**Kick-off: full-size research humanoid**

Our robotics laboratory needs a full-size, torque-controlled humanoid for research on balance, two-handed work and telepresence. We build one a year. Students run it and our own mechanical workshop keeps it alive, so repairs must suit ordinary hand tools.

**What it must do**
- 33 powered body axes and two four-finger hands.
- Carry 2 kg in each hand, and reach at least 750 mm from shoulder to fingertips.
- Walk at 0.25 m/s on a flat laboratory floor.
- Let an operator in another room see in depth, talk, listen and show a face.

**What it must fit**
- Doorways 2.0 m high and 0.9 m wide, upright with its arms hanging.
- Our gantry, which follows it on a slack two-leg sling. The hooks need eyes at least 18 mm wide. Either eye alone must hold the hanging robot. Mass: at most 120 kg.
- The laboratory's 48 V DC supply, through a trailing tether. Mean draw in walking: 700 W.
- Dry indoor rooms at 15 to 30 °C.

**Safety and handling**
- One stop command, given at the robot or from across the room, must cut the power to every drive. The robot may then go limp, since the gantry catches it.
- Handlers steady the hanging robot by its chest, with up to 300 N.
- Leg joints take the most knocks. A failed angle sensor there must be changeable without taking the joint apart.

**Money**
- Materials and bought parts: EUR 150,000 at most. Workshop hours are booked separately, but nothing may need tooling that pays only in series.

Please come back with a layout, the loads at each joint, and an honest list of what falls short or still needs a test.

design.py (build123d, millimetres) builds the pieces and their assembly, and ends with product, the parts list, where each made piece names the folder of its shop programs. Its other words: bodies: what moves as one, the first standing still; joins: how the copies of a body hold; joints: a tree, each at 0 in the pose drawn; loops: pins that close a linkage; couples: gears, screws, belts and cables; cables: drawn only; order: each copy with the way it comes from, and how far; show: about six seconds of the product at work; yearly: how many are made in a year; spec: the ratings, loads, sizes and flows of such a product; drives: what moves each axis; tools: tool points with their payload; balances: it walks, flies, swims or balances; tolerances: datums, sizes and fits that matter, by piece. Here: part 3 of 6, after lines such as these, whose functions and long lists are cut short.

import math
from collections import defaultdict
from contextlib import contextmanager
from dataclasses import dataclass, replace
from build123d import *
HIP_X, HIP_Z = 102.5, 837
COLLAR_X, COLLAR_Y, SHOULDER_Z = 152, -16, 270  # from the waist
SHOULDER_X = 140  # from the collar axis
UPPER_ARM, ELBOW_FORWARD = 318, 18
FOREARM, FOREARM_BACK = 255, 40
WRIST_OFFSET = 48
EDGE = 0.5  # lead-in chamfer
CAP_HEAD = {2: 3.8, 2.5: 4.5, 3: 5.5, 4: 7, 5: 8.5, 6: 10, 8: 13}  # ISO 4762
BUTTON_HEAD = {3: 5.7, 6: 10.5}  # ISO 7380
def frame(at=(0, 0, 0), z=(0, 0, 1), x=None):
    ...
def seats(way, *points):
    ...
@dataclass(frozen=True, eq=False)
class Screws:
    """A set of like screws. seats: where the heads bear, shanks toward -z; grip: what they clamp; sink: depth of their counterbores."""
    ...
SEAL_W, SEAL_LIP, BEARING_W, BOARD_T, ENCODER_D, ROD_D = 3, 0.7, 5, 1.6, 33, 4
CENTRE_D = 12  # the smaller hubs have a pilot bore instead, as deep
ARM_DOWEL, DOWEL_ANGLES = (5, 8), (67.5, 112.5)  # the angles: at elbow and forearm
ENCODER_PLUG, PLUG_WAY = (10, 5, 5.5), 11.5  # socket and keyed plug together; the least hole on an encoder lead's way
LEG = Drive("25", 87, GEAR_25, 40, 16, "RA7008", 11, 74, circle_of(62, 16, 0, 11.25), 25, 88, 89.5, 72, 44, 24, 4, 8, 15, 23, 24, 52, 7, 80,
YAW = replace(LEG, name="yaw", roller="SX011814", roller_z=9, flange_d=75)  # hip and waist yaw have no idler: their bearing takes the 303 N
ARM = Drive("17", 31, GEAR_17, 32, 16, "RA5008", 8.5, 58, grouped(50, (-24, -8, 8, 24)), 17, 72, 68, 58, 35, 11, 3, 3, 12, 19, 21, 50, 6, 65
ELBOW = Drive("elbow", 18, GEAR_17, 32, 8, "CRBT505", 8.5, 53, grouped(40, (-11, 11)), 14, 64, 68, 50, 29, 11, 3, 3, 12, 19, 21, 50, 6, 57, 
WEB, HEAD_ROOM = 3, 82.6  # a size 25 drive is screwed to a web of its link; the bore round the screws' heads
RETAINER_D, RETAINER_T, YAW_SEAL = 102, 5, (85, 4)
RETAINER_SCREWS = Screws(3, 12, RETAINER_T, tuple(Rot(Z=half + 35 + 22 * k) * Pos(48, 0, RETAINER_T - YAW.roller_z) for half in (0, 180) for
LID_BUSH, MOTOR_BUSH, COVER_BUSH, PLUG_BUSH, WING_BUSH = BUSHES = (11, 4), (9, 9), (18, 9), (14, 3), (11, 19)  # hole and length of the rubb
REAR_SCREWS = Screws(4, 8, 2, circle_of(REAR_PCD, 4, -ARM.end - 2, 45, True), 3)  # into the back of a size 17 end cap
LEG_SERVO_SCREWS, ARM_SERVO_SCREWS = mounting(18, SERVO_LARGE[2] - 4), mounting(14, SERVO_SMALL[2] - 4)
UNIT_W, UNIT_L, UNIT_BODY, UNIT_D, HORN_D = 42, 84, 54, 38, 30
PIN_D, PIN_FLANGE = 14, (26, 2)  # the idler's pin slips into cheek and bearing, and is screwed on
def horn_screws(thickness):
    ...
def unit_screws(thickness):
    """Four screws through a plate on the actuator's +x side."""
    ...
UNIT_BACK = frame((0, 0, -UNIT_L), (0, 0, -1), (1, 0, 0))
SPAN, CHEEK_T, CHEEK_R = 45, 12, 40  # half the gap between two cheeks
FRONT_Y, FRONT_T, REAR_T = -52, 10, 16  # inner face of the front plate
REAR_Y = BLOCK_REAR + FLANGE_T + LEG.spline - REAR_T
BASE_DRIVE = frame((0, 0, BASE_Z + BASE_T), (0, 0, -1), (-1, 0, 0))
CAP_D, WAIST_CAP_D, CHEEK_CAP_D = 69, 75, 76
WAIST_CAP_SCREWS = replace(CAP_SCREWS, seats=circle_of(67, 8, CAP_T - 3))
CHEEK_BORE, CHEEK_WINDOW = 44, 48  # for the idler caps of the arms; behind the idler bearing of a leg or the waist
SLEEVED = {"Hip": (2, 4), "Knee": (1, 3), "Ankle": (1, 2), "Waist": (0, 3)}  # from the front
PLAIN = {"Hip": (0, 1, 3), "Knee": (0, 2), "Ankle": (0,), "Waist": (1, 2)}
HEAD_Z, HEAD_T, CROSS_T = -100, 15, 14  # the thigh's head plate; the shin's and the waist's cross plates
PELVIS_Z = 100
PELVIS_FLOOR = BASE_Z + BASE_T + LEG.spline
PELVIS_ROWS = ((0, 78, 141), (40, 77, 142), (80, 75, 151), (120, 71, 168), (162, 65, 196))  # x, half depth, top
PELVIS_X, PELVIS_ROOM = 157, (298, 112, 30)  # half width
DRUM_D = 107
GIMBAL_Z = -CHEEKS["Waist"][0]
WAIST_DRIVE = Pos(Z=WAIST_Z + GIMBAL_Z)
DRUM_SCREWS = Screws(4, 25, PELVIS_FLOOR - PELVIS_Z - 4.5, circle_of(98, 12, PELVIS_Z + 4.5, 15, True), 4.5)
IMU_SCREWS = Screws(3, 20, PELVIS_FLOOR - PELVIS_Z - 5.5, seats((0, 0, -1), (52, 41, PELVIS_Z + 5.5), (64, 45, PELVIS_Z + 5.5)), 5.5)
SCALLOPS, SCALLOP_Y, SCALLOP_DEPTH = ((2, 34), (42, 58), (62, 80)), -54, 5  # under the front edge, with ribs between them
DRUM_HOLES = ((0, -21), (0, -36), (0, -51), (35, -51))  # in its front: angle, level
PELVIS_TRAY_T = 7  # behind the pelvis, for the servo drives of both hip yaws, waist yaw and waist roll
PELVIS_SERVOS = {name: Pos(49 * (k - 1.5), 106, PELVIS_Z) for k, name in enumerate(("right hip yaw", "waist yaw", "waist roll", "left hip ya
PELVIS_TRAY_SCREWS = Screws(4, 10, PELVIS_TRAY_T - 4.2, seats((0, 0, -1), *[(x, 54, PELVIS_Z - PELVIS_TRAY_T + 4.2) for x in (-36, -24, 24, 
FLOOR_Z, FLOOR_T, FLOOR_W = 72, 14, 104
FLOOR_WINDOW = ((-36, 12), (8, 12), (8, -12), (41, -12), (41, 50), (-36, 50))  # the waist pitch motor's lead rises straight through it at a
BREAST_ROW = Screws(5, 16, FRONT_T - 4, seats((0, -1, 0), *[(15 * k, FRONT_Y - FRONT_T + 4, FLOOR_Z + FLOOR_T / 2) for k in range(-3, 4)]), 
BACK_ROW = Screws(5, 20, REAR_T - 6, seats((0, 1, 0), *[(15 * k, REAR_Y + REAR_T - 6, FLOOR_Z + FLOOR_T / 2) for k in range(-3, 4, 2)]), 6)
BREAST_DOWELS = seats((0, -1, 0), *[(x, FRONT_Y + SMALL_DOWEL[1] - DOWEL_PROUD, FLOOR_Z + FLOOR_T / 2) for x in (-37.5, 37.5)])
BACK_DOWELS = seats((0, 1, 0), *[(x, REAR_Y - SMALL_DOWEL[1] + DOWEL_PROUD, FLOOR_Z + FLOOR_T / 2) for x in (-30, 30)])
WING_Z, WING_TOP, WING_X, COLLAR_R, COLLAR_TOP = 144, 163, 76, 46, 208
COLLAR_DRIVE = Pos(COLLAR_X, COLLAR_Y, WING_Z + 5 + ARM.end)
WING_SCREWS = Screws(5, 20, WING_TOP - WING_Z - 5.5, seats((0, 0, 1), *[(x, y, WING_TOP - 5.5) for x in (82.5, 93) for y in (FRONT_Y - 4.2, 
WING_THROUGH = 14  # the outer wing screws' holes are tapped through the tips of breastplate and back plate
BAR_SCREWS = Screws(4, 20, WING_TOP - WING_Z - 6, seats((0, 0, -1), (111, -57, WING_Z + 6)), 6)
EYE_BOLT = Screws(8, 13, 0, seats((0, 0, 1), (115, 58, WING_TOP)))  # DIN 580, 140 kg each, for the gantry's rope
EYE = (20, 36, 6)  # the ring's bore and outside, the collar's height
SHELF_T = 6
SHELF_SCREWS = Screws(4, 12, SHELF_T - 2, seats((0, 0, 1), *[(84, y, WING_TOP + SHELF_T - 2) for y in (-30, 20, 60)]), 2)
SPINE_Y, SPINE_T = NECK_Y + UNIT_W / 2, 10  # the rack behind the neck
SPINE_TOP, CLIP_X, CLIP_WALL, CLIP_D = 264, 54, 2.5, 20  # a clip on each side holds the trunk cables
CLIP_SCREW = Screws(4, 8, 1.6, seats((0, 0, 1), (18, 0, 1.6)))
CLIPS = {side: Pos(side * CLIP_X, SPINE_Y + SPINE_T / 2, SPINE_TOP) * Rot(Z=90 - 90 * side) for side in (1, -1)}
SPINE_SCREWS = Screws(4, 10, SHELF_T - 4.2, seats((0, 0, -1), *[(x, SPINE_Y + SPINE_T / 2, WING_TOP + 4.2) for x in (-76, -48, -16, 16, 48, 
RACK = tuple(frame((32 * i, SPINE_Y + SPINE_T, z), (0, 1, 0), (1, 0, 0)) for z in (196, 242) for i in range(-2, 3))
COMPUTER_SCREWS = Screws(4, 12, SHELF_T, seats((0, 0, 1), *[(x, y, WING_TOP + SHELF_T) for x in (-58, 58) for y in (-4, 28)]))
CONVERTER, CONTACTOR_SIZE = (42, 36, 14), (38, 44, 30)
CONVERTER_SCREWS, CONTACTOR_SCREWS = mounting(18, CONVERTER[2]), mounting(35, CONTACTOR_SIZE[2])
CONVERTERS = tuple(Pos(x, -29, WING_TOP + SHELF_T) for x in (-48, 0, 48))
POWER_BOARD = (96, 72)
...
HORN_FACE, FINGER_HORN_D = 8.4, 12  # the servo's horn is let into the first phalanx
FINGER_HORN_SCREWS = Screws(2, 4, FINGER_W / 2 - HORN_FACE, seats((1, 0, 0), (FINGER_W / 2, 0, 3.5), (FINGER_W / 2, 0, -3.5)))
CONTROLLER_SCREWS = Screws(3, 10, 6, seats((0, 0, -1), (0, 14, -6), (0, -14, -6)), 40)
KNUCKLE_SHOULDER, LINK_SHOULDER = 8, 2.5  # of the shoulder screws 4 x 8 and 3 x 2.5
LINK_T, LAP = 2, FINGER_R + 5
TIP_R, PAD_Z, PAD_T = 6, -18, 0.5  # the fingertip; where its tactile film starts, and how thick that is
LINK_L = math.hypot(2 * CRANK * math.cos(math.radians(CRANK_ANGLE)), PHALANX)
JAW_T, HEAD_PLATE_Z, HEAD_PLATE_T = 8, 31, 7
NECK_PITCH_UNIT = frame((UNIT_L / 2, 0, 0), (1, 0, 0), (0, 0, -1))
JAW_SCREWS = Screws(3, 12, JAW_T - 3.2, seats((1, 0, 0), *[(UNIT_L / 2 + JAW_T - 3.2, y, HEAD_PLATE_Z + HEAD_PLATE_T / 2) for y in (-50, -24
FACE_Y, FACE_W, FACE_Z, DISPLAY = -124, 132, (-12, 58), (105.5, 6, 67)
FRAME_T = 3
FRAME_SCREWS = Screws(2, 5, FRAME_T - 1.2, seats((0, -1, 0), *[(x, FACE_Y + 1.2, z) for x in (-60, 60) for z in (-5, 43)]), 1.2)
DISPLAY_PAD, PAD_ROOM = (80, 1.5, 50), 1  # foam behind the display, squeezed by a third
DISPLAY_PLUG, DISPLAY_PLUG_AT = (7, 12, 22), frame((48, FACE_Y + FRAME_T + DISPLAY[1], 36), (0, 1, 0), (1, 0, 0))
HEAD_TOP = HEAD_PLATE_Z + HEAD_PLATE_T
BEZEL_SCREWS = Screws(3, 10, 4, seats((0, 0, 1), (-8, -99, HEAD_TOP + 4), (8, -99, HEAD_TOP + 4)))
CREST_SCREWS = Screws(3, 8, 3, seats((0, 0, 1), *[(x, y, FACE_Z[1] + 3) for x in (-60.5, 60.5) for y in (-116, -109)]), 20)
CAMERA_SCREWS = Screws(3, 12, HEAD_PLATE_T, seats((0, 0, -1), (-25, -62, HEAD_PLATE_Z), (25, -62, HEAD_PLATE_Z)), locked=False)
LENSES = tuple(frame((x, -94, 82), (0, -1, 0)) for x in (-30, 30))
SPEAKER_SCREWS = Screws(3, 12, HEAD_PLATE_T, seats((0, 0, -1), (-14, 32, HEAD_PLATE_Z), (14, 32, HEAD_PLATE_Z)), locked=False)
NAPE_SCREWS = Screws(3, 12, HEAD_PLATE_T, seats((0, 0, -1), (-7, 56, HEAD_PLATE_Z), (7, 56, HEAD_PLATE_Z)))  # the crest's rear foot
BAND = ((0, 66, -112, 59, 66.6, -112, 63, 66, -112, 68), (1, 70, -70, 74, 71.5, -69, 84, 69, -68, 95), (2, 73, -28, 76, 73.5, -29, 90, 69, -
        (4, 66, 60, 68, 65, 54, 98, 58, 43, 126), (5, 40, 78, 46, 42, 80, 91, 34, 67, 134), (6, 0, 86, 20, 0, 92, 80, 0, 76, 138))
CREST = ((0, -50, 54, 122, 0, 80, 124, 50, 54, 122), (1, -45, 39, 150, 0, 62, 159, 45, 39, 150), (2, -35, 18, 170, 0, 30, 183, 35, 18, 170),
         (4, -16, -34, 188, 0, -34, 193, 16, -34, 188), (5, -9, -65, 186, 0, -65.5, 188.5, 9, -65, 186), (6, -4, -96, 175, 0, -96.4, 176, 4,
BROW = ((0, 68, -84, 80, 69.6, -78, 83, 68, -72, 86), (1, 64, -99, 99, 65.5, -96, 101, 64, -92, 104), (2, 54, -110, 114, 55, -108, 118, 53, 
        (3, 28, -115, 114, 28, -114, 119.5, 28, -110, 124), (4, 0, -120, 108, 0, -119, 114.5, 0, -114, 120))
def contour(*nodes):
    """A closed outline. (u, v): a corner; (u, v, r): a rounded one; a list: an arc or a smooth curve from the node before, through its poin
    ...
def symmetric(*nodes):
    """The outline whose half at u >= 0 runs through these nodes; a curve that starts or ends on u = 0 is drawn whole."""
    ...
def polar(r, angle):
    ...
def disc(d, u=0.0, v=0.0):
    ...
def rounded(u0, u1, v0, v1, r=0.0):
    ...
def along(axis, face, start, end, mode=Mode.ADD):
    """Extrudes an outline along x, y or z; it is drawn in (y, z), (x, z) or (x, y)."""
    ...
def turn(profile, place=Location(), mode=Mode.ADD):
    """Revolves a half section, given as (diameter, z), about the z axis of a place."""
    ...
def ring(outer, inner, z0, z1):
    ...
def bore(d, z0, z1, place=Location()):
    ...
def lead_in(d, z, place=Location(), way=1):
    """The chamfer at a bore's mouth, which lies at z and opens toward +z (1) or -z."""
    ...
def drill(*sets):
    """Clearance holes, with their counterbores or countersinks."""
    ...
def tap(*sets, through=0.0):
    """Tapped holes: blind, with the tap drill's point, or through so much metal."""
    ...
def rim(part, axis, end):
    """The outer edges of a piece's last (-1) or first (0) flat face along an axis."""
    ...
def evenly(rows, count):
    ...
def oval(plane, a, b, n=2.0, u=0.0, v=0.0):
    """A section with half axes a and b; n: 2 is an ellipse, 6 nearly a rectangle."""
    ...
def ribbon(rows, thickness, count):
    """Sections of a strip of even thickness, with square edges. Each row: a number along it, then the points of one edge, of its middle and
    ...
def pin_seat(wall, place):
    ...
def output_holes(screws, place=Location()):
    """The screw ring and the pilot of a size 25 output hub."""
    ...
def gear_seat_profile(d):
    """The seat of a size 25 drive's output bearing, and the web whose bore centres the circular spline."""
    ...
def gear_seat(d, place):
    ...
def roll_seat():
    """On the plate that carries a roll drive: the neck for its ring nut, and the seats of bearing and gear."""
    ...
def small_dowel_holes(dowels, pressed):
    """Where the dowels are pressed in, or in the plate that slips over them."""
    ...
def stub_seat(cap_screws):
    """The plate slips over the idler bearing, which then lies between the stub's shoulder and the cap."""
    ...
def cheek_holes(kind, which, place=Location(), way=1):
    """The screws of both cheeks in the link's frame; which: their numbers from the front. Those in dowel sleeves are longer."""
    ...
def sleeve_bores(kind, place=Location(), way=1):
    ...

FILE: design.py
# ================================================================ pelvis, waist and chest
def make_pelvis():
    rows = [(-x, *rest) for x, *rest in PELVIS_ROWS[:0:-1]] + list(PELVIS_ROWS)
    with BuildPart() as part:
        loft([oval(Plane((x, 0, 0), (0, 0, -1), (1, 0, 0)), (top - PELVIS_Z + 3) / 2, half, 3.6, -(top + PELVIS_Z - 3) / 2) for x, half, top in evenly(rows, 13)])
        along("y", symmetric((PELVIS_X - 5, PELVIS_Z, 7), (PELVIS_X + 1, 200)), -90, 90, Mode.INTERSECT)
        along("z", rounded(-PELVIS_ROOM[0] / 2, PELVIS_ROOM[0] / 2, -PELVIS_ROOM[1] / 2, PELVIS_ROOM[1] / 2, PELVIS_ROOM[2]), PELVIS_FLOOR, 210, Mode.SUBTRACT)
        chamfer(part.edges().filter_by(GeomType.BSPLINE), EDGE)  # the rims of both ends and of the room, which a hand meets
        for x in (HIP_X, -HIP_X):
            gear_seat(YAW, Pos(x) * BASE_DRIVE)
            tap(RETAINER_SCREWS.at(Pos(x) * BASE_DRIVE))
        bore(LEG.case_d + 1, PELVIS_Z - 1, PELVIS_FLOOR + 1)
        for x0, x1 in SCALLOPS:
            for side in (1, -1):
                along("z", rounded(side * x0, side * x1, -95, SCALLOP_Y, 7), PELVIS_Z - 1, PELVIS_Z + SCALLOP_DEPTH, Mode.SUBTRACT)
        drill(DRUM_SCREWS, IMU_SCREWS)
        tap(PELVIS_TRAY_SCREWS)
    return part.part


def make_pelvis_tray():
    with BuildPart() as part:
        along("z", symmetric((44, 47, 4), (44, 81, 8), (97, 81, 4), (97, 130, 4)), PELVIS_Z - PELVIS_TRAY_T, PELVIS_Z)
        drill(PELVIS_TRAY_SCREWS)
        tap(*[LEG_SERVO_SCREWS.at(place) for place in PELVIS_SERVOS.values()], through=PELVIS_TRAY_T + 1)
    return part.part


def drum_profile():
    """In the frame of the waist's yaw drive; its rim hides the bearing's retainer."""
    low, rim_d = PELVIS_FLOOR - WAIST_DRIVE.position.Z, RETAINER_D + 0.5
    return [(rim_d, -YAW.roller_z), *gear_seat_profile(YAW), (YAW.case_d + 1, -YAW.spline), (YAW.case_d + 1, low), (DRUM_D - 3, low), (DRUM_D - 2, low + EDGE),
            (DRUM_D - 2, -18), (DRUM_D, -17), (DRUM_D, -3), (DRUM_D - 2, -2), (rim_d, -2)]


def make_waist_drum():
    with BuildPart() as part:
        turn(drum_profile())
        drill(LEG.gear_screws(WEB))
        tap(DRUM_SCREWS.at(WAIST_DRIVE.inverse()), RETAINER_SCREWS)
        for angle, z in DRUM_HOLES:
            turn([(0, 46.5), (3.4, 47.5), (3.4, DRUM_D), (0, DRUM_D)], Rot(Z=angle) * frame((0, 0, z), (0, -1, 0)), Mode.SUBTRACT)
    return part.part


def make_gimbal_base():
    with BuildPart() as part:
        along("z", rounded(-SPAN, SPAN, -45, 45, 2), GIMBAL_Z, GIMBAL_Z + CROSS_T)
        output_holes(LEG.output(CROSS_T, 5), Pos(Z=GIMBAL_Z))
        tap(*cheek_holes("Waist", PLAIN["Waist"]), *cheek_holes("Waist", SLEEVED["Waist"]))
        sleeve_bores("Waist")
    return part.part


def yoke_outline(hub):
    """The Y of breastplate and back plate."""
    return symmetric((0, 133), [(44, 141), (WING_X, WING_TOP)], (WING_X, WING_Z, 2.1), (106, WING_Z), [(78, 117), (57, 79), (max(42, hub), 35), (hub, 0)], [polar(hub, -45), (0, -hub)])


def both_sides(screws):
    return replace(screws, seats=screws.seats + tuple(Pos(-2 * s.position.X) * s for s in screws.seats))


def make_breastplate():
    with BuildPart() as part:
        along("y", yoke_outline(WAIST_CAP_D / 2 + 0.5), FRONT_Y - FRONT_T, FRONT_Y)
        stub_seat(WAIST_CAP_SCREWS)
        drill(BREAST_ROW)
        small_dowel_holes(BREAST_DOWELS, False)
        tap(both_sides(WING_SCREWS.only(0)))
        tap(both_sides(WING_SCREWS.only(2)), through=WING_THROUGH)
    return part.part


def make_back_plate():
    # Carries the waist's roll drive, the tether's plug, two fuses and the junction
    with BuildPart() as part:
        along("y", yoke_outline(LEG.case_d / 2 + 2), REAR_Y, REAR_Y + REAR_T)
        roll_seat()
        drill(BACK_ROW, TETHER_SCREWS)
        tap(both_sides(WING_SCREWS.only(1)), *[FUSE_SCREWS.at(place) for place in FUSES], JUNCTION_SCREWS.at(JUNCTION))
        tap(both_sides(WING_SCREWS.only(3)), through=WING_THROUGH)
        small_dowel_holes(BACK_DOWELS, False)
        bore(22, -1, REAR_T + 1, frame((0, REAR_Y, 104), (0, 1, 0)))
    return part.part


def make_chest_floor():
    with BuildPart() as part:
        along("z", rounded(-FLOOR_W / 2, FLOOR_W / 2, FRONT_Y, REAR_Y), FLOOR_Z, FLOOR_Z + FLOOR_T)
        along("z", contour(*[(x, y, 8) for x, y in FLOOR_WINDOW]), FLOOR_Z, FLOOR_Z + FLOOR_T, Mode.SUBTRACT)
        tap(BREAST_ROW, BACK_ROW, LEG_SERVO_SCREWS.at(FLOOR_SERVO), CONTACTOR_SCREWS.at(CONTACTOR), MAIN_FUSE_SCREWS.at(MAIN_FUSE))
        small_dowel_holes(BREAST_DOWELS + BACK_DOWELS, True)
    return part.part

def make_collar_housing():
    """The left one: a cup for the collar drive, on a wing that joins breastplate and back plate."""
    x, y, r, front, rear = COLLAR_X, COLLAR_Y, COLLAR_R, FRONT_Y - FRONT_T, REAR_Y + REAR_T
    with BuildPart() as part:
        along("z", contour((WING_X, front), (x, front), [(x + r, y), (x + polar(r, 50)[0], y + polar(r, 50)[1])], (106, rear, 8), (WING_X, rear)), WING_Z, WING_TOP)
        chamfer([e for e in rim(part, Axis.Z, 0) if e.center().X > 140 or e.center().X < WING_X + 1], 2)
        with BuildPart(mode=Mode.PRIVATE) as cup:
            Cylinder(r - 0.2, COLLAR_TOP - WING_TOP, align=(Align.CENTER, Align.CENTER, Align.MIN))
            fillet(rim(cup, Axis.Z, -1), 6)
        add(Pos(x, y, WING_TOP) * cup.part)
        bore(ARM.case_d, -ARM.end, 0, COLLAR_DRIVE)
        lead_in(ARM.case_d, COLLAR_TOP, Pos(x, y))
        bore(ENCODER_D + 3, -ARM.end - 6, 0, COLLAR_DRIVE)
        bore(WING_BUSH[0], WING_Z - 1, WING_TOP + 1, Pos(*WING_WAY))
        drill(REAR_SCREWS.at(COLLAR_DRIVE), WING_SCREWS, BAR_SCREWS)
        tap(SHELF_SCREWS)
        tap(EYE_BOLT, through=WING_TOP - WING_Z + 1)
    return part.part


def make_eye_bolt():
    inner, outer, collar = EYE
    with BuildPart() as part:
        turn([(0, -EYE_BOLT.length), (EYE_BOLT.m, -EYE_BOLT.length), (EYE_BOLT.m, 0), (inner, 0), (inner, collar / 2), (inner - 6, collar), (0, collar)])
        with Locations(frame((0, 0, outer / 2 + 0.5), (1, 0, 0))):
            Torus((outer + inner) / 4, (outer - inner) / 4)
    return part.part


def make_chest_bar():
    """Diamond centre and two slotted arms, bowed forward; its ends hug the collar cups."""
    front, end = FRONT_Y - FRONT_T, 131
    with BuildPart() as part:
        along("y", symmetric((0, 256), [(9, 253), (24, 240), (45, 225), (90, 207), (end, 200)], (end, WING_TOP), (102, WING_TOP), [(70, 178), (42, 193), (29, 194), (14, 187), (6, 183), (0, 182)]), front - 12, FRONT_Y)
        along("z", symmetric((0, front - 9), [(65, front - 6.7), (end + 2, front + 0.3)], (end + 2, FRONT_Y + 1)), 150, 260, Mode.INTERSECT)
        for side in (1, -1):
            along("z", disc(2 * COLLAR_R + 0.2, side * COLLAR_X, COLLAR_Y), 150, 260, Mode.SUBTRACT)
            along("y", Pos(side * 72, 198) * Rot(Z=-side * 22) * rounded(-36, 36, -6.6, 6.6, 6.5), front - 12, FRONT_Y, Mode.SUBTRACT)  # round-ended slots
        tap(both_sides(BAR_SCREWS))
    return part.part


def make_shelf():
    with BuildPart() as part:
        along("z", rounded(-91, 91, -48, 67, 4), WING_TOP, WING_TOP + SHELF_T)
        along("z", rounded(-40, 40, -6, 22, 8), WING_TOP, WING_TOP + SHELF_T, Mode.SUBTRACT)
        drill(both_sides(SHELF_SCREWS), SPINE_SCREWS, COMPUTER_SCREWS)
        tap(*[CONVERTER_SCREWS.at(place) for place in CONVERTERS], through=SHELF_T + 1)
    return part.part


def make_spine():
    """Rack of the arms' servo drives and of the power board, with the neck post on top."""
    low = WING_TOP + SHELF_T
    with BuildPart() as part:
        along("y", symmetric((82, low), (94, 205), (94, SPINE_TOP, 6), (22, SPINE_TOP, 7), (22, 312, 5)), SPINE_Y, SPINE_Y + SPINE_T)
        tap(SPINE_SCREWS, *[CLIP_SCREW.at(place) for place in CLIPS.values()])
        tap(POWER_POSTS, FAN_SCREWS.at(FAN_PLACE), FAN_SCREWS.at(Pos(-2 * FAN_PLACE.position.X) * FAN_PLACE), through=SPINE_T + 1)
        tap(*[ARM_SERVO_SCREWS.at(place) for place in RACK], through=SPINE_T + 1)
        drill(unit_screws(SPINE_T).at(NECK_DRIVE))
    return part.part


def make_power_board():
    # Fuses and distributes the 48 V rail
    with BuildPart() as part:
        along("z", rounded(-POWER_BOARD[0] / 2, POWER_BOARD[0] / 2, -POWER_BOARD[1] / 2, POWER_BOARD[1] / 2), 0, BOARD_T)
        for d, spots in ((3.2, POWER_HOLES), (2.4, BOARD_FUSES.values()), (5.3, ((INLET_X, INLET_Y), (-INLET_X, INLET_Y)))):  # screws, the fuse holders' pegs, the terminals' screws
            for x, y in spots:
                bore(d, -1, 3, Pos(x, y))
    return part.part


def make_standoff():
    with BuildPart() as part:
        with BuildSketch():
            RegularPolygon(2.75, 6, major_radius=False)
        extrude(amount=8)
        along("z", disc(3), -6, 0)
        bore(3, 2, 9)
    return part.part


def make_unit(x, y, z, r, *screws, ribs=0):
    """The case of a bought unit between these limits, with its tapped holes, and cooling slots in its front."""
    with BuildPart() as part:
        along("z", rounded(*x, *y, r), *z)
        for k in range(ribs):
            low = z[0] + (z[1] - z[0]) * (k + 1.5) / (ribs + 2.5)
            along("y", rounded(x[0] + 0.3 * (x[1] - x[0]), x[1] - 0.3 * (x[1] - x[0]), low, low + 1.5), y[0] - 1, y[0] + 1.5, Mode.SUBTRACT)
        if screws:
            tap(*screws)
    return part.part


def make_brick(size, r, screws):
    """A potted unit with two holes through it."""
    w, l, h = size
    with BuildPart() as part:
        along("z", rounded(-w / 2, w / 2, -l / 2, l / 2, r), 0, h)
        drill(screws)
    return part.part


def make_contactor():
    """With the boots over its two lugs: one points up, to the power board, and one forward, to the fuse."""
    (w, l, h), (wide, long, high) = CONTACTOR_SIZE, BOOT
    with BuildPart() as part:
        along("z", rounded(-w / 2, w / 2, -l / 2, l / 2, 6), 0, h)
        for place in BOOTS:
            along("z", place * rounded(-wide / 2, long, -wide / 2, wide / 2, 3), h, h + high)
        drill(CONTACTOR_SCREWS)
    return part.part


def make_fuse_holder():
    """On a foot with two ears; its cap lifts off the blade fuse."""
    with BuildPart() as part:
        along("z", rounded(-7, 7, -18, 18, 3), 0, FUSE_SCREWS.grip)
        along("z", rounded(-7, 7, -10.5, 10.5), 0, 12)
        along("z", rounded(-4, 4, -10.5, 10.5, 2), 12, 22)
        drill(FUSE_SCREWS)
    return part.part


def make_cable_clip(d):
    """Rubber-lined P-clip on its tab."""
    r = d / 2 + CLIP_WALL
    with BuildPart() as part:
        along("y", disc(2 * r, 0, r), -4.5, 4.5)
        along("z", rounded(-2, 23, -4.5, 4.5), 0, CLIP_SCREW.grip)
        along("y", disc(d, 0, r), -5, 5, Mode.SUBTRACT)
        drill(CLIP_SCREW)
    return part.part


def make_fan():
    """40 mm fan on a finned heat sink."""
    with BuildPart() as part:
        along("z", rounded(-20, 20, -20, 20, 3), 0, 34)
        turn(ring(37, 19, 26, 35), mode=Mode.SUBTRACT)
        for k in range(7):
            add(Rot(Z=360 * k / 7) * Pos(9, -0.4, 25.5) * Rot(X=-35) * Solid.make_box(8.5, 0.8, 8))
        drill(FAN_SCREWS)
    return part.part


def make_brake_resistor():
    with BuildPart() as part:
        along("z", rounded(-20, 20, -20, 20, 3), 0, 34)
        for k in range(-3, 4):
            along("z", rounded(3.4 * k - 0.9, 3.4 * k + 0.9, -21, 21), 20, 35, Mode.SUBTRACT)
        drill(FAN_SCREWS)
    return part.part


def make_waist_box():
    """Converter on one foot beside the waist, in the frame of the gimbal's cheek."""
    with BuildPart() as part:
        along("z", rounded(-42, 42, -88, -20, 3), CHEEK_T + 7, CHEEK_T + 35)
        along("z", rounded(-30, 30, -72, -52, 3), CHEEK_T, CHEEK_T + 7)
        for y in (-43, -65):  # two fans behind their grilles
            add([frame((-42, y, CHEEK_T + 21), (-1, 0, 0)) * Rot(Z=30 * k) * Pos(5, -0.8, -2) * Solid.make_box(5, 1.6, 3) for k in range(12)], mode=Mode.SUBTRACT)
        for side in (1, -1):  # the case's screws
            for y in (-27, -81):
                turn(ring(4.5, 2, -1, 1), frame((side * 42, y, CHEEK_T + 21), (side, 0, 0)))
        for k in range(9):
            along("z", rounded(-16, 16, -79 + 6 * k, -76.5 + 6 * k), CHEEK_T + 33.5, CHEEK_T + 36, Mode.SUBTRACT)
        for k in range(11):
            along("x", rounded(-75 + 4 * k, -73 + 4 * k, CHEEK_T + 14, CHEEK_T + 28), 40.5, 43, Mode.SUBTRACT)
        drill(BOX_SCREWS)
        tap(RECEIVER_SCREWS)
    return part.part


def make_stop_receiver():
    with BuildPart() as part:
        along("z", rounded(-46, 46, -88, -20, 8), CHEEK_T + 35, CHEEK_T + 59)
        fillet(rim(part, Axis.Z, -1), 4)
        drill(RECEIVER_SCREWS)
    return part.part


def make_tether_plug():
    with BuildPart() as part:
        along("y", rounded(-27, 27, 90, 122, 4), REAR_Y + REAR_T, REAR_Y + REAR_T + 10)
        turn(ring(32, 0, 0, 26), frame((0, REAR_Y + REAR_T + 10, 106), (0, 1, 0)))
        tap(TETHER_SCREWS, through=8)
    return part.part


# ================================================================ arms
def make_hub():
    """Sits on a size 17 output hub; the next link is sleeved over it."""
    with BuildPart() as part:
        turn(HUB_PROFILE)
        drill(ARM.output(HUB_T, 3.2))
        tap(HUB_SCREWS)
    return part.part


def make_shoulder_barrel():
    """Stands on the collar's hub. The shoulder's pitch drive is screwed to a web in it."""
    inner, outer = BARREL_X
    spread, foot = (BARREL_D - TUBE_D - 2) / (outer - inner), COLLAR_TOP + 1 - SHOULDER_Z
    with BuildPart() as part:
        ends = [(x, TUBE_D + 2 + spread * (outer - x), BARREL_RISE * (outer - x) / (outer - inner)) for x in (inner - 35, outer)]
        loft([Plane((x, 0, z), (0, 0, 1), (1, 0, 0)) * disc(d) for x, d, z in ends])
        add(Solid.make_cylinder(TUBE_D / 2, -foot, Plane((0, 0, foot), (-1, 0, 0))))
        fillet([e for e in part.edges() if e.geom_type == GeomType.BSPLINE and e.center().Z < 5 and abs(e.center().X) < 45 and e.bounding_box().size.Y > 5], 12)
        along("y", contour((inner - 3, -70), (inner - 1, -25), (inner + 8, 60), (-90, 60), (-90, -70)), -60, 60, Mode.SUBTRACT)
        turn([(0, 1), (ARM.case_d, 1), (ARM.case_d, -ARM.end), (52, -ARM.end), (52, BARREL_WEB), (MOUTH_D, BARREL_WEB), (MOUTH_D, -130), (0, -130)], SHOULDER_DRIVE, Mode.SUBTRACT)
        lead_in(ARM.case_d, outer - SHOULDER_DRIVE.position.X, SHOULDER_DRIVE)
        turn([(0, HUB_T), (ARM.case_d, HUB_T), (ARM.case_d, -1), (ARM.case_d + 3, -1), (ARM.case_d + 3, -20), (0, -20)], BARREL_FOOT, Mode.SUBTRACT)  # wider round the collar's gear, which stands still
        long, high, z = BARREL_SLOT
        along("x", rounded(-long / 2, long / 2, z - high / 2, z + high / 2, high / 2 - 0.1), -TUBE_D, -30, Mode.SUBTRACT)
        drill(FOOT_HUB_SCREWS.at(BARREL_FOOT), BARREL_COVER_SCREWS.at(SHOULDER_DRIVE))
    return part.part


def make_barrel_cover():
    with BuildPart() as part:
        turn(BARREL_COVER)
        drill(BARREL_COVER_SCREWS)
        tap(ARM_SERVO_SCREWS.at(BARREL_SERVO), through=5)
        bore(PLUG_WAY, -1, BARREL_WEB - BARREL_COVER_Z + 1, Pos(21, 0, BARREL_COVER_Z))
    return part.part


def make_shoulder_fork():
    """About the roll axis: round at the barrel, and two cheeks round the roll housing."""
    root, outer, r = BARREL_X[1] + 0.5 - SHOULDER_X, ARM_SPAN + FORK_T, SHOULDER_CAP_D / 2 - 1
    rows = ((root, TUBE_D / 2, TUBE_D / 2, 2), (root + 13, TUBE_D / 2, TUBE_D / 2, 2), (root + 32, outer + 1.5, 39, 3.2), (-8, outer + 4, 42, 6), (r + 3, outer + 4, 42, 6))
    with BuildPart() as part:
        loft([oval(Plane((x, 0, 0), (0, 0, 1), (1, 0, 0)), high, wide, n) for x, wide, high, n in evenly(rows, 13)])
        along("y", contour((root, -45), (root, 45), (root + 14, 45), [(-30, 36), (0, r)], [(r, 0), (0, -r)], [(-30, -36), (root + 14, -45)]), -outer - 0.3, outer + 0.3, Mode.INTERSECT)
        for side in (1, -1):
            bore(SHOULDER_CAP_D + 1, 0, 5, frame((0, side * outer, 0), (0, side, 0)))
        along("z", rounded(-49, 70, -ARM_SPAN, ARM_SPAN, 8.5), -50, 50, Mode.SUBTRACT)
        bore(ARM.case_d, -5, HUB_T, FORK_HUB)
        lead_in(ARM.case_d, root - FORK_HUB.position.X, FORK_HUB, -1)
        bore(CHEEK_BORE, -FORK_T - 1, 1, FORK_IDLER)
        lead_in(CHEEK_BORE, 0, FORK_IDLER)
        bore(CENTRE_D, -1, FORK_T + 1, SHOULDER_ROLL_DRIVE)
        drill(HUB_SCREWS.at(FORK_HUB), shoulder_cap_screws().at(SHOULDER_ROLL_DRIVE))
        tap(ARM_IDLER_SCREWS.at(FORK_IDLER), through=FORK_T + 0.5)
    return part.part


def shoulder_cap_screws():
    return ARM.output(FORK_T + SHOULDER_CAP_T, 3.2)


def roll_pins():
    return ARM.pins(ARM.case_d + 8, (90,)).at(SHOULDER_ROLL_DRIVE)


def twist_pins():
    return ARM.pins(SLEEVE_D, (270,)).at(TWIST_DRIVE)


def dowel_holes(d, *places):
    for place in places:
        for seat in d.dowels:
            bore(ARM_DOWEL[0], 2, ARM_DOWEL[1] + 8, place * seat)


def make_roll_housing():
    """A ring round the shoulder's roll drive, flaring into the socket of the twist drive."""
    r, half = ARM.case_d / 2 + 4, ARM_SPAN - 0.5
    rows = ((r + 2, r + 2, half + 3, 8), (-10, r + 2, half + 3, 8), (-36, r + 1, half + 2.5, 3.2), (-54, SLEEVE_D / 2, SLEEVE_D / 2, 2), (-84, SLEEVE_D / 2, SLEEVE_D / 2, 2))
    with BuildPart() as part:
        loft([oval(Plane.XY.offset(z), wide, deep, n) for z, wide, deep, n in evenly(rows, 19)])
        along("y", symmetric((0, r), [polar(r, 45), (r, 0)], (r + 3, SLEEVE_Z[0])), -50, 50, Mode.INTERSECT)
        for side in (1, -1):
            along("y", rounded(-60, 60, -r - 1, 60, 30), side * half, side * 50, Mode.SUBTRACT)
        turn([(0, SLEEVE_Z[0] + 1), (SOCKET_D, SLEEVE_Z[0] + 1), (SOCKET_D, SOCKET_END), (0, SOCKET_END)])
        bore(ARM.case_d, -80, 10, SHOULDER_ROLL_DRIVE)
        lead_in(ARM.case_d, half - ARM_SPAN, SHOULDER_ROLL_DRIVE)
        lead_in(ARM.case_d, SOCKET_END, way=-1)
        turn([(0, 0), (ARM.case_d, 0), (ARM.case_d, -ARM.end), (44, -ARM.end), (44, -ARM.end - 9), (0, -ARM.end - 9)], TWIST_DRIVE, Mode.SUBTRACT)
        for d, floor in ((TWIST_WAY_FACE, half), (PLUG_WAY, 15)):
            bore(d, floor, 50, frame((0, 0, TWIST_WAY_Z), (0, 1, 0)))
        drill(roll_pins(), twist_pins())
        dowel_holes(ARM, SHOULDER_ROLL_DRIVE, TWIST_DRIVE)
    return part.part


def make_sleeve():
    with BuildPart() as part:
        turn(SLEEVE)
        tap(SLEEVE_SCREW, through=7)
    return part.part


def make_upper_arm():
    """The left one: a ring under the twist drive, a broad inner blade, and a slender outer stem that opens into a loop."""
    top, y, z, gap, out = TWIST_DRIVE.position.Z, -ELBOW_FORWARD, -UPPER_ARM, ARM_SPAN, ARM_SPAN + PRONG_T
    under, bulge = top - RING_T, ROOT_R - polar(ROOT_R, 45)[0]
    stem = contour((50, top + 1), (50, under), (42, under), [(17, under - 8), (9, under - 30), (8, under - 62), (8, z + 95), (y + 30, z + 58), (y + 22, z + 15.7, 12)], [(y, z - 27), (y - 22, z + 15.7, 12)],
                   [(y - 23, z + 55), (-10, z + 96), (-3, under - 62), (-3, under - 30), (-12, under - 8), (-42, under)], (-50, under), (-50, top + 1))
    blade = contour((50, top + 1), (50, under), (42, under), [(26, under - 12), (19, under - 50), (y + 29, z + 70), (y + 26, z + 20.3, 12)], [(y, z - 33), (y - 26, z + 20.3, 12)],
                    [(y - 13, z + 70), (-18, under - 50), (-25, under - 12), (-42, under)], (-50, under), (-50, top + 1))
    with BuildPart() as part:
        revolve(Plane.XZ * contour((0, top), (SLEEVE_D / 2 - 0.5, top), (SLEEVE_D / 2 - 0.5, under - 40, 60), (75, z + 50), (75, z - 40), (0, z - 40)), Axis.Z)
        along("y", symmetric((out + 5, top), (out + 5, under), [(out - 2, under - 40), (out - 5, z + 95), (out, z + 36)], (out, z - 40)), -60, 60, Mode.INTERSECT)
        for side, outline, inset in ((1, stem, STEM_INSET), (-1, blade, BLADE_INSET)):
            low, waist, root = (side * (gap - depth) for depth in inset)
            along("y", contour((0, under), (0, z - 50), (side * gap, z - 50), (side * gap, z + 36), [(low, z + 95), (waist, under - 40), (root, under - ROOT_R)],
                               [(root - side * bulge, under - bulge), (root - side * ROOT_R, under)]), -60, 60, Mode.SUBTRACT)
            along("x", rounded(-70, 70, z - 50, top).cut(outline).faces()[0], 0, side * 60, Mode.SUBTRACT)
        turn(ring(SLEEVE_D - 1, 0, under, top))  # flat under the screws' heads
        along("x", contour((y - 15, z + 28, 3.2), [(y - 15, z + 52), (-9, z + 77)], [(-3, z + 79.5), (2, z + 75)], [(y + 22, z + 52), (y + 16, z + 28, 3.2)]), 0, 60, Mode.SUBTRACT)  # the loop's corners take a cutter
        turn([(0, PRONG_T - 1), (53.6, PRONG_T - 1), (53.6, ELBOW_DISC_T - 1), (51.6, ELBOW_DISC_T), (0, ELBOW_DISC_T)], ELBOW_AT * ELBOW_DRIVE)
        drill(TWIST_SCREWS.at(TWIST_DRIVE), ELBOW.output(ELBOW_DISC_T, 3.2).at(ELBOW_AT * ELBOW_DRIVE))
        bore(CENTRE_D, -1, RING_T + 1, TWIST_DRIVE)
        bore(CHEEK_BORE, -PRONG_T - 1, 1, ELBOW_AT * ELBOW_IDLER)
        lead_in(CHEEK_BORE, 0, ELBOW_AT * ELBOW_IDLER)
        tap(ARM_IDLER_SCREWS.at(ELBOW_AT * ELBOW_IDLER), through=PRONG_T + 0.5)
    return part.part


def elbow_pins(side):
    return ELBOW.pins(ELBOW.case_d + 8, (90, 180) if side > 0 else (0, 90)).at(Rot(Z=90 - 90 * side) * ELBOW_DRIVE)


def forearm_pins():
    return ELBOW.pins(2 * FOREARM_R, (0, 90, 180)).at(FOREARM_DRIVE)


def make_forearm():
    """About the elbow: two rings round the elbow drive, on a barrel that holds the twist drive."""
    r, half, y = ELBOW.case_d / 2 + 4, ARM_SPAN - 0.5, FOREARM_BACK
    rows = ((FOREARM_END, FOREARM_R, y - FOREARM_R, y + FOREARM_R, 2), (-62, FOREARM_R, y - FOREARM_R, y + FOREARM_R, 2), (-44, FOREARM_R, -2, y + FOREARM_R, 2.2),
            (-22, half + 2, -48, y + 27, 4), (5, half + 2, -52, y + 20, 6), (r + 3, half + 2, -52, y + 16, 6))
    with BuildPart() as part:
        loft([oval(Plane.XY.offset(z), wide, (rear - front) / 2, n, 0, (rear + front) / 2) for z, wide, front, rear, n in evenly(rows, 17)])
        along("x", contour((-10, FOREARM_END), (-10, -math.sqrt(r * r - 100), 8.5), [(-r, 0), polar(r, 50)], [(53, -8), (y + FOREARM_R + 2, -47)], (y + FOREARM_R + 2, FOREARM_END)), -50, 50, Mode.INTERSECT)
        for side in (1, -1):
            along("x", rounded(-70, 42, -42, 60, 30), side * half, side * 50, Mode.SUBTRACT)
        along("y", rounded(-21, 21, -24, 70, 6.5), -60, 90, Mode.SUBTRACT)
        along("y", rounded(-21, 21, -40, 0, 6.5), -60, 0, Mode.SUBTRACT)
        bore(ELBOW.case_d, -80, 10, ELBOW_DRIVE)
        for about in (Rot(), Rot(Z=180)):  # the elbow drive goes in from the outer side, left or right
            lead_in(ELBOW.case_d, half - ARM_SPAN, about * ELBOW_DRIVE)
            dowel_holes(ELBOW, about * ELBOW_DRIVE)
        lead_in(ELBOW.case_d, FOREARM_END, Pos(0, y), -1)
        dowel_holes(ELBOW, FOREARM_DRIVE)
        turn([(0, 0), (ELBOW.case_d, 0), (ELBOW.case_d, -ELBOW.end), (36, -ELBOW.end), (36, -ELBOW.end - 7), (0, -ELBOW.end - 7)], FOREARM_DRIVE, Mode.SUBTRACT)
        bore(PLUG_WAY, -ELBOW.end - 20, -ELBOW.end, FOREARM_DRIVE * Pos(0, -10))
        for seat in SPOT_FACES:
            bore(SPOT_D, 0, 12, seat)
        drill(elbow_pins(1), elbow_pins(-1), forearm_pins())
    return part.part


def make_wrist_fork():
    """About the wrist: a ring under the twist drive, a broad prong that ends behind the bulb, and a slim one on the actuator's horn."""
    top, gap, out = WRIST_FORK, UNIT_L / 2, UNIT_L / 2 + YOKE_T
    under = top - RING_T
    with BuildPart() as part:
        revolve(Plane.XZ * contour((0, top), (FOREARM_R - 0.5, top), (FOREARM_R - 0.5, under - 25, 60), (out + 15, 35), (out + 15, -40), (0, -40)), Axis.Z)
        along("y", symmetric((out, top), (out - 6, under - 25), [(out - 8, 75), (out, 38)], (out, -40), (gap, -40), (gap, 36), [(gap - 11, 75), (gap - 14, under - 9)], [(gap - 16.6, under - 2.6), (gap - 22.5, under)], (0, under)), -50, 50, Mode.INTERSECT)
        for side, r, neck in ((1, 35, [(25, under - 14), (16, 78), (16, 50), (28, 21)]), (-1, 16, [(22, under - 10), (8, 88), (7, 50), (15.6, 3.6)])):
            keep = symmetric((50, top + 1), (50, under), (38, under), neck, [polar(r, -45), (0, -r)])
            along("x", rounded(-70, 70, -50, top).cut(keep).faces()[0], 0, side * 70, Mode.SUBTRACT)
        drill(ELBOW.output(RING_T).at(WRIST_HUB), horn_screws(YOKE_T).at(WRIST_PITCH_UNIT))
        bore(CENTRE_D, -1, RING_T + 1, WRIST_HUB)
        pin_seat(YOKE_T, WRIST_PITCH_UNIT * UNIT_BACK)
        tap(BULB_SCREWS.at(BULB), through=YOKE_T + 0.5)
    return part.part


def make_bulb():
    """Domed cover over the wrist's idler."""
    with BuildPart() as part:
        revolve(Plane.XZ.offset(-3) * contour((0, 0), (41, 0), (41, 0.5), [(22, 10.4), (3, 13.9)], (0, 13.9)), Axis((0, 3, 0), (0, 0, 1)))
        along("z", symmetric((19, 37), (28, 21), [polar(35, -45), (0, -35)]), 0, 20, Mode.INTERSECT)
        bore(PIN_FLANGE[0] + 2, -1, 5)
        drill(BULB_SCREWS)
    return part.part


def make_wrist_plate():
    """Ties the two wrist actuators together, crosswise."""
    with BuildPart() as part:
        along("z", contour((-20, -41, 3), (20, -41, 3), (20, -20, 3.2), (41, -20, 3), (41, 20, 3), (-20, 20, 10)), UNIT_W / 2 - WRIST_OFFSET, -UNIT_W / 2)
        drill(*wrist_plate_screws())
    return part.part


def wrist_plate_screws():
    screws = unit_screws(WRIST_OFFSET - UNIT_W)
    return screws.at(WRIST_PITCH_UNIT), screws.at(Pos(Z=-WRIST_OFFSET) * WRIST_ROLL_UNIT)


def make_hand_yoke():
    gap, out = UNIT_L / 2, UNIT_L / 2 + YOKE_T
    with BuildPart() as part:
        along("y", symmetric((0, 20), [(16, 12), (19.2, -5.6)], (16, YOKE_Z - 8)), -out, out)
        along("x", rounded(-out, out, YOKE_Z - 8, 60, 14), -30, 30, Mode.INTERSECT)
        along("x", rounded(-gap, gap, YOKE_Z, 40, 5.2), -30, 30, Mode.SUBTRACT)
        drill(horn_screws(YOKE_T).at(WRIST_ROLL_UNIT), PALM_SCREWS)
        pin_seat(YOKE_T, WRIST_ROLL_UNIT * UNIT_BACK)
    return part.part


def hand_controller(side):
    return frame((0, -20 * side, -84), (0, -side, 0), (1, 0, 0))


# ================================================================ hands
def finger_frames(side):
    """Three fingers and the thumb. The left palm (1) faces +y, the right one -y; each finger curls toward its own +y."""
    fingers = [Pos(x, -12 * side, KNUCKLE_Z) * Rot(Z=90 - 90 * side) for x in (-FINGER_PITCH, 0, FINGER_PITCH)]
    return fingers + [Pos(-50, 24 * side, -78) * Rot(Y=30) * Rot(Z=-90)]


def servo_pocket():
    w, d, h = FINGER_SERVO
    return Pos(-FINGER_W / 2 - 0.2, -d / 2, 11) * Solid.make_box(w + 0.4, d + 30, h - FINGER_R - 10.8)


def make_palm(side):
    """Printed; it holds the four servos, and on its little-finger edge stands a plate (left) or a pair of hooks (right)."""
    top, low = YOKE_Z - 8, KNUCKLE_Z + 12
    rows = ((top, 22, -30, 23, 4), (top - 14, 27, -35, 21, 4), (-85, 36, -36, 4, 5), (-110, 43, -30, 0, 6), (low, 43.5, -27, -1, 6))
    plate = ((-2, -94), (24, -109), (36, -120), (33, -128), (4, -146), (4, -128))
    hooks = ((-3, -68), (11, -70), (50, -96), (46, -102), (44, -101), (45, -97), (10, -77), (-2, -95), (2, -114), (23, -125), (24, -122), (26, -123), (24, -129), (2, -120))
    with BuildPart() as part:
        loft([oval(Plane.XY.offset(z), wide, (front - back) / 2, n, 0, side * (front + back) / 2) for z, wide, back, front, n in evenly(rows, 9)])
        add(finger_frames(side)[3] * Pos(-14, -12.5, 12) * Solid.make_box(28, 21, 21))
        add(Pos(-48, 24 * side - 13 - 7 * (side > 0), -52) * Solid.make_box(34, 33, 8))
        along("x", contour(*[(side * y, z) for y, z in ((-12, -98), *(plate if side > 0 else hooks), (-12, -124))]), 39, 43.5)
        along("x", rounded(-12 * side, 2 * side, -124, -99), 30, 40)
        add([place * servo_pocket() for place in finger_frames(side)], mode=Mode.SUBTRACT)
        drill(*[FINGER_SERVO_SCREWS.at(place) for place in finger_frames(side)])
        for seat in PALM_SCREWS.at(PALM_TURN[side].inverse()).seats:
            bore(5, -15, 0, seat)
        along("y", rounded(-17, 17, -107, -61, 3), -side * 20, -side * 50, Mode.SUBTRACT)
        drill(CONTROLLER_SCREWS.at(hand_controller(side)))
    return part.part


def crank(way):
    """A coupling pin from its knuckle, as (y, z): on the palm's side of the piece before (1), or on the back of the piece after (-1)."""
    return polar(CRANK, CRANK_ANGLE if way > 0 else 180 - CRANK_ANGLE)


def link_pin(side, y, z):
    return Screws(2, LINK_SHOULDER + 3, LINK_SHOULDER, seats((side, 0, 0), (side * (FINGER_W / 2 + LINK_SHOULDER), y, z)))

def knuckle_pin(side, z):
    return Screws(3, KNUCKLE_SHOULDER + 4, KNUCKLE_SHOULDER, seats((side, 0, 0), (side * (KNUCKLE_SHOULDER - 0.1), 0, z)))


def make_phalanx(number):
    """Half-lapped at its knuckles: the first lies at +x of the second, the second at -x of the third."""
    length, half, r = FINGERTIP if number == 3 else PHALANX, FINGER_W / 2, FINGER_R + 1
    tip = TIP_R if number == 3 else r
    with BuildPart() as part:
        along("x", symmetric((0, r), [polar(r, 45), (r, 0)], (tip, -length), [(tip * math.sqrt(0.5), -length - tip * math.sqrt(0.5)), (0, -length - tip)]), -half, half)
        start = {1: (-half, half - 3), 2: (-0.1, half), 3: (-half, 0.1)}[number]
        along("x", contour((-20, -LAP - 3), (0, -LAP + 1.5, 8), (20, -LAP - 10), (20, 20), (-20, 20)), *start, Mode.SUBTRACT)
        if number < 3:
            along("x", contour((-20, LAP - length), (0, LAP - 2.5 - length, 8), (20, LAP + 4 - length), (20, -70), (-20, -70)), *((-half, 0.1) if number == 1 else (-0.1, half)), Mode.SUBTRACT)
        if number == 1:
            bore(FINGER_HORN_D + 0.1, 0, HORN_FACE, frame(z=(1, 0, 0)))
            drill(FINGER_HORN_SCREWS)
            turn([(0, -9), (4, -9), (4, 0), (6.5, 0), (6.5, 3), (0, 3)], knuckle_pin(1, -length).seats[0], Mode.SUBTRACT)
            tap(link_pin(1, crank(1)[0], crank(1)[1] - length), through=half + 1)
        if number == 2:
            tap(knuckle_pin(1, 0), knuckle_pin(1, -length), link_pin(-1, *crank(-1)), through=half + 1)
        if number == 3:
            turn([(0, -9), (4, -9), (4, 0), (6.5, 0), (6.5, 3), (0, 3)], knuckle_pin(1, 0).seats[0], Mode.SUBTRACT)
            tap(link_pin(1, *crank(-1)), through=half + 1)
    return part.part


def make_finger_link():
    with BuildPart() as part:
        with BuildSketch():
            with Locations((LINK_L / 2, 0)):
                SlotCenterToCenter(LINK_L, 5.6)
            with Locations((0, 0), (LINK_L, 0)):
                Circle(1.5, mode=Mode.SUBTRACT)
        extrude(amount=LINK_T)
    return part.part


def shoulder_screw(s, head):
    """With a low head; the shoulder is 1 mm thicker than the thread."""
    d = s.m + 1 - 0.06
    return [(0, 1.5), (head, 1.5), (head, 0), (d, 0), (d, -s.grip), (s.m, -s.grip), (s.m, -s.length), (0, -s.length)]


def make_finger_servo():
    w, d, h = FINGER_SERVO
    with BuildPart() as part:
        along("x", rounded(-d / 2, d / 2, -FINGER_R, h - FINGER_R, 3), -FINGER_W / 2, w - FINGER_W / 2)
        bore(6.1, 0, 6, frame((w - FINGER_W / 2 - 4, 0, 0), (1, 0, 0)))
        tap(FINGER_SERVO_SCREWS, link_pin(-1, *crank(1)), through=5)
    return part.part


def make_finger_horn():
    with BuildPart() as part:
        turn([(0, 1.05), (6, 1.05), (6, 5.05), (FINGER_HORN_D, 5.05), (FINGER_HORN_D, HORN_FACE), (0, HORN_FACE)], frame(z=(1, 0, 0)))
        tap(FINGER_HORN_SCREWS, through=3.41)
    return part.part


def make_finger_pad():
    """Tactile film: it senses on the gripping face and the nose, and its tail is taped down on the fingertip's back."""
    start = FINGER_R + 1 + (FINGER_R + 1 - TIP_R) * PAD_Z / FINGERTIP
    with BuildPart() as part:
        for grow, top, mode in ((PAD_T, PAD_Z, Mode.ADD), (0, PAD_Z + 1, Mode.SUBTRACT)):
            r = TIP_R + grow
            nose = [(r * math.sqrt(0.5), -FINGERTIP - r * math.sqrt(0.5)), (0, -FINGERTIP - r)]
            along("x", symmetric((start + grow, top), (start + grow, PAD_Z), (r, -FINGERTIP), nose), 1 - FINGER_W / 2, FINGER_W / 2 - 1, mode)
    return part.part


# ================================================================ neck and head
def neck_plate_screws():
    return horn_screws(NECK_PLATE_T).at(Pos(Z=-UNIT_W / 2 - NECK_PLATE_T) * Rot(Z=90)), unit_screws(NECK_PLATE_T).at(NECK_PITCH_UNIT)


def make_neck_plate():
    with BuildPart() as part:
        along("z", rounded(-41, 19, -20, 20, 5), -UNIT_W / 2 - NECK_PLATE_T, -UNIT_W / 2)
        drill(*neck_plate_screws())
    return part.part


def make_jaw(side):
    with BuildPart() as part:
        along("x", contour((-104, -11), (-104, -2), [(-78, 8), (-60, HEAD_TOP, 4)], (-14, HEAD_TOP, 12), (22, 12, 12), (21, -20, 10), (-8, -30, 14), [(-32, -17), (-62, -10), (-104, -11)]), side * UNIT_L / 2, side * (UNIT_L / 2 + JAW_T))
        chamfer(rim(part, Axis.X, -(side > 0)), 1.5)
        drill(jaw_screws(side))
        if side > 0:
            drill(horn_screws(JAW_T).at(NECK_PITCH_UNIT))
        else:
            pin_seat(JAW_T, NECK_PITCH_UNIT * UNIT_BACK)
    return part.part


def jaw_screws(side):
    return replace(JAW_SCREWS, seats=seats((side, 0, 0), *[(side * s.position.X, s.position.Y, s.position.Z) for s in JAW_SCREWS.seats]))


def make_head_plate():
    with BuildPart() as part:
        along("z", symmetric((UNIT_L / 2, -106, 3), (UNIT_L / 2, 10, 10), (14, 62, 5)), HEAD_PLATE_Z, HEAD_TOP)
        along("z", rounded(-22, 22, -42, 8, 8), HEAD_PLATE_Z, HEAD_TOP, Mode.SUBTRACT)
        tap(jaw_screws(1), jaw_screws(-1))
        tap(BEZEL_SCREWS, through=HEAD_PLATE_T + 1)
        drill(CAMERA_SCREWS, SPEAKER_SCREWS, NAPE_SCREWS)
    return part.part


def face_outline():
    half = FACE_W / 2
    return symmetric((half, FACE_Y, 2.5), (half, -104, 2), (half - 11, -104, 2), (half - 11, -109, 2), (0, -109))


def make_bezel():
    """The display lies on a foam pad in its pocket, with the plug through the back wall."""
    half, (low, top), (w, t, h), front = FACE_W / 2, FACE_Z, DISPLAY, FACE_Y + FRAME_T
    with BuildPart() as part:
        along("z", face_outline(), low, top)
        along("y", rounded(-half - 1, half + 1, low - 1, top + 1), FACE_Y - 1, front, Mode.SUBTRACT)
        for side in (1, -1):
            along("x", contour((-110, low), (-99, -3), (-78, 20), (-110, 20)), side * (half - 11), side * half)
        along("z", rounded(-40, 40, -110, -91, 3), HEAD_TOP, HEAD_TOP + 4)
        along("z", rounded(-w / 2 - 0.25, w / 2 + 0.25, front - 1, front + t + PAD_ROOM), top - h - 0.3, top, Mode.SUBTRACT)
        add(DISPLAY_PLUG_AT * Pos(-DISPLAY_PLUG[0] / 2 - 1, -DISPLAY_PLUG[1] / 2 - 1, -1) * Solid.make_box(DISPLAY_PLUG[0] + 2, DISPLAY_PLUG[1] + 2, 10), mode=Mode.SUBTRACT)
        drill(BEZEL_SCREWS)
        for seat in CREST_SCREWS.seats:
            bore(4, -10, 0, seat)
        for seat in FRAME_SCREWS.seats:
            bore(3, -FRAME_SCREWS.grip - 5, 0, seat)
    return part.part


def make_display_frame():
    """Screwed to the bezel; it shuts the display in."""
    with BuildPart() as part:
        along("z", face_outline(), *FACE_Z)
        along("y", rounded(-FACE_W, FACE_W, FACE_Z[0] - 1, FACE_Z[1] + 1), FACE_Y + FRAME_T, 0, Mode.SUBTRACT)
        along("y", symmetric((0, 52), [(20, 53), (50, 55, 4)], (51, 0, 7), [(25, 7), (0, 11)]), FACE_Y - 1, FACE_Y + FRAME_T + 1, Mode.SUBTRACT)
        drill(FRAME_SCREWS)
    return part.part


def whole_strip(rows):
    last = rows[-1][0]
    return (*rows, *((2 * last - r[0], *(-v if k % 3 == 0 else v for k, v in enumerate(r[1:]))) for r in rows[-2::-1]))


def make_crest():
    """Visor, head band, swept crest and brow loop in one print; it stands on the bezel in front and on the head plate behind."""
    with BuildPart() as part:
        loft(ribbon(whole_strip(BAND), 4, 25))
        loft(ribbon(CREST, 3.5, 15))
        loft(ribbon(whole_strip(BROW), 3.5, 21))
        along("z", symmetric((FACE_W / 2 + 1.5, FACE_Y - 3, 6), (FACE_W / 2 + 1.5, -103, 2), (54, -103, 2), (54, -111, 3), (0, -111)), FACE_Z[1], FACE_Z[1] + 6)
        along("z", rounded(-14, 14, 50, 87.5, 2), HEAD_TOP, HEAD_TOP + 9)
        drill(CREST_SCREWS)
        for seat in NAPE_SCREWS.seats:
            bore(4, -HEAD_PLATE_T - 7, 0, seat)
    return part.part


def make_display():
    w, t, h = DISPLAY
    with BuildPart() as part:
        along("z", rounded(-w / 2, w / 2, FACE_Y + FRAME_T, FACE_Y + FRAME_T + t), FACE_Z[1] - h - 0.3, FACE_Z[1] - 0.3)
    return part.part


def make_display_pad():
    (w, t, h), back, middle = DISPLAY_PAD, FACE_Y + FRAME_T + DISPLAY[1] + PAD_ROOM, FACE_Z[1] - DISPLAY[2] / 2
    with BuildPart() as part:
        along("z", rounded(-w / 2, w / 2, back - t, back), middle - h / 2, middle + h / 2)
    return part.part


def make_display_plug():
    w, h, long = DISPLAY_PLUG
    with BuildPart() as part:
        along("z", rounded(-w / 2, w / 2, -h / 2, h / 2, 2), 0, long)
    return part.part


def make_camera():
    with BuildPart() as part:
        along("z", rounded(-34, 34, -76, -50, 3), HEAD_TOP, 50)
        along("x", rounded(-92, -40, 50, 76, 6), -52, 52)
        for lens in LENSES:
            turn(ring(18, 0, -14, 0), lens)
        tap(CAMERA_SCREWS)
    return part.part


def make_loudspeaker():
    with BuildPart() as part:
        turn([(0, 0), (84, 0), (100, 8), (100, 22), (88, 30), (70, 30), (66, 27), (24, 22), (0, 25)], frame((0, 48, 98), (0, -1, 0)))
        along("z", rounded(-20, 20, 25, 39, 3), HEAD_TOP, 56)
        tap(SPEAKER_SCREWS)
    return part.part


# ================================================================ standard parts
def make_screw(norm, m, length):
    cap, button = CAP_HEAD[m], BUTTON_HEAD.get(m, 0)
    head = {"ISO4762": [(cap, 0), (cap, 0.9 * m), (0.9 * cap, m)], "ISO7380": [(button, 0), (button, 0.08 * m), (0.8 * button, 0.33 * m), (0.5 * button, 0.55 * m)],
            "ISO10642": [(2.24 * m, 0)], "ISO4026": []}[norm]
    neck = -0.62 * m if norm == "ISO10642" else 0
    top = head[-1][1] if head else 0
    with BuildPart() as part:
        turn([(0, -length), (0.77 * m, -length), (m, 0.12 * m - length), (m, neck), *head, (0, top)])
        with BuildSketch(Plane.XY.offset(top)):
            RegularPolygon((0.4 if norm == "ISO4762" else 0.28) * m, 6, major_radius=False)
        extrude(amount=-0.45 * m, mode=Mode.SUBTRACT)
    return part.part


# ================================================================ putting it together
COPIES, BODIES, FRAMES, STEPS = defaultdict(list), defaultdict(list), {"pelvis": Pos(Z=HIP_Z)}, [[]]
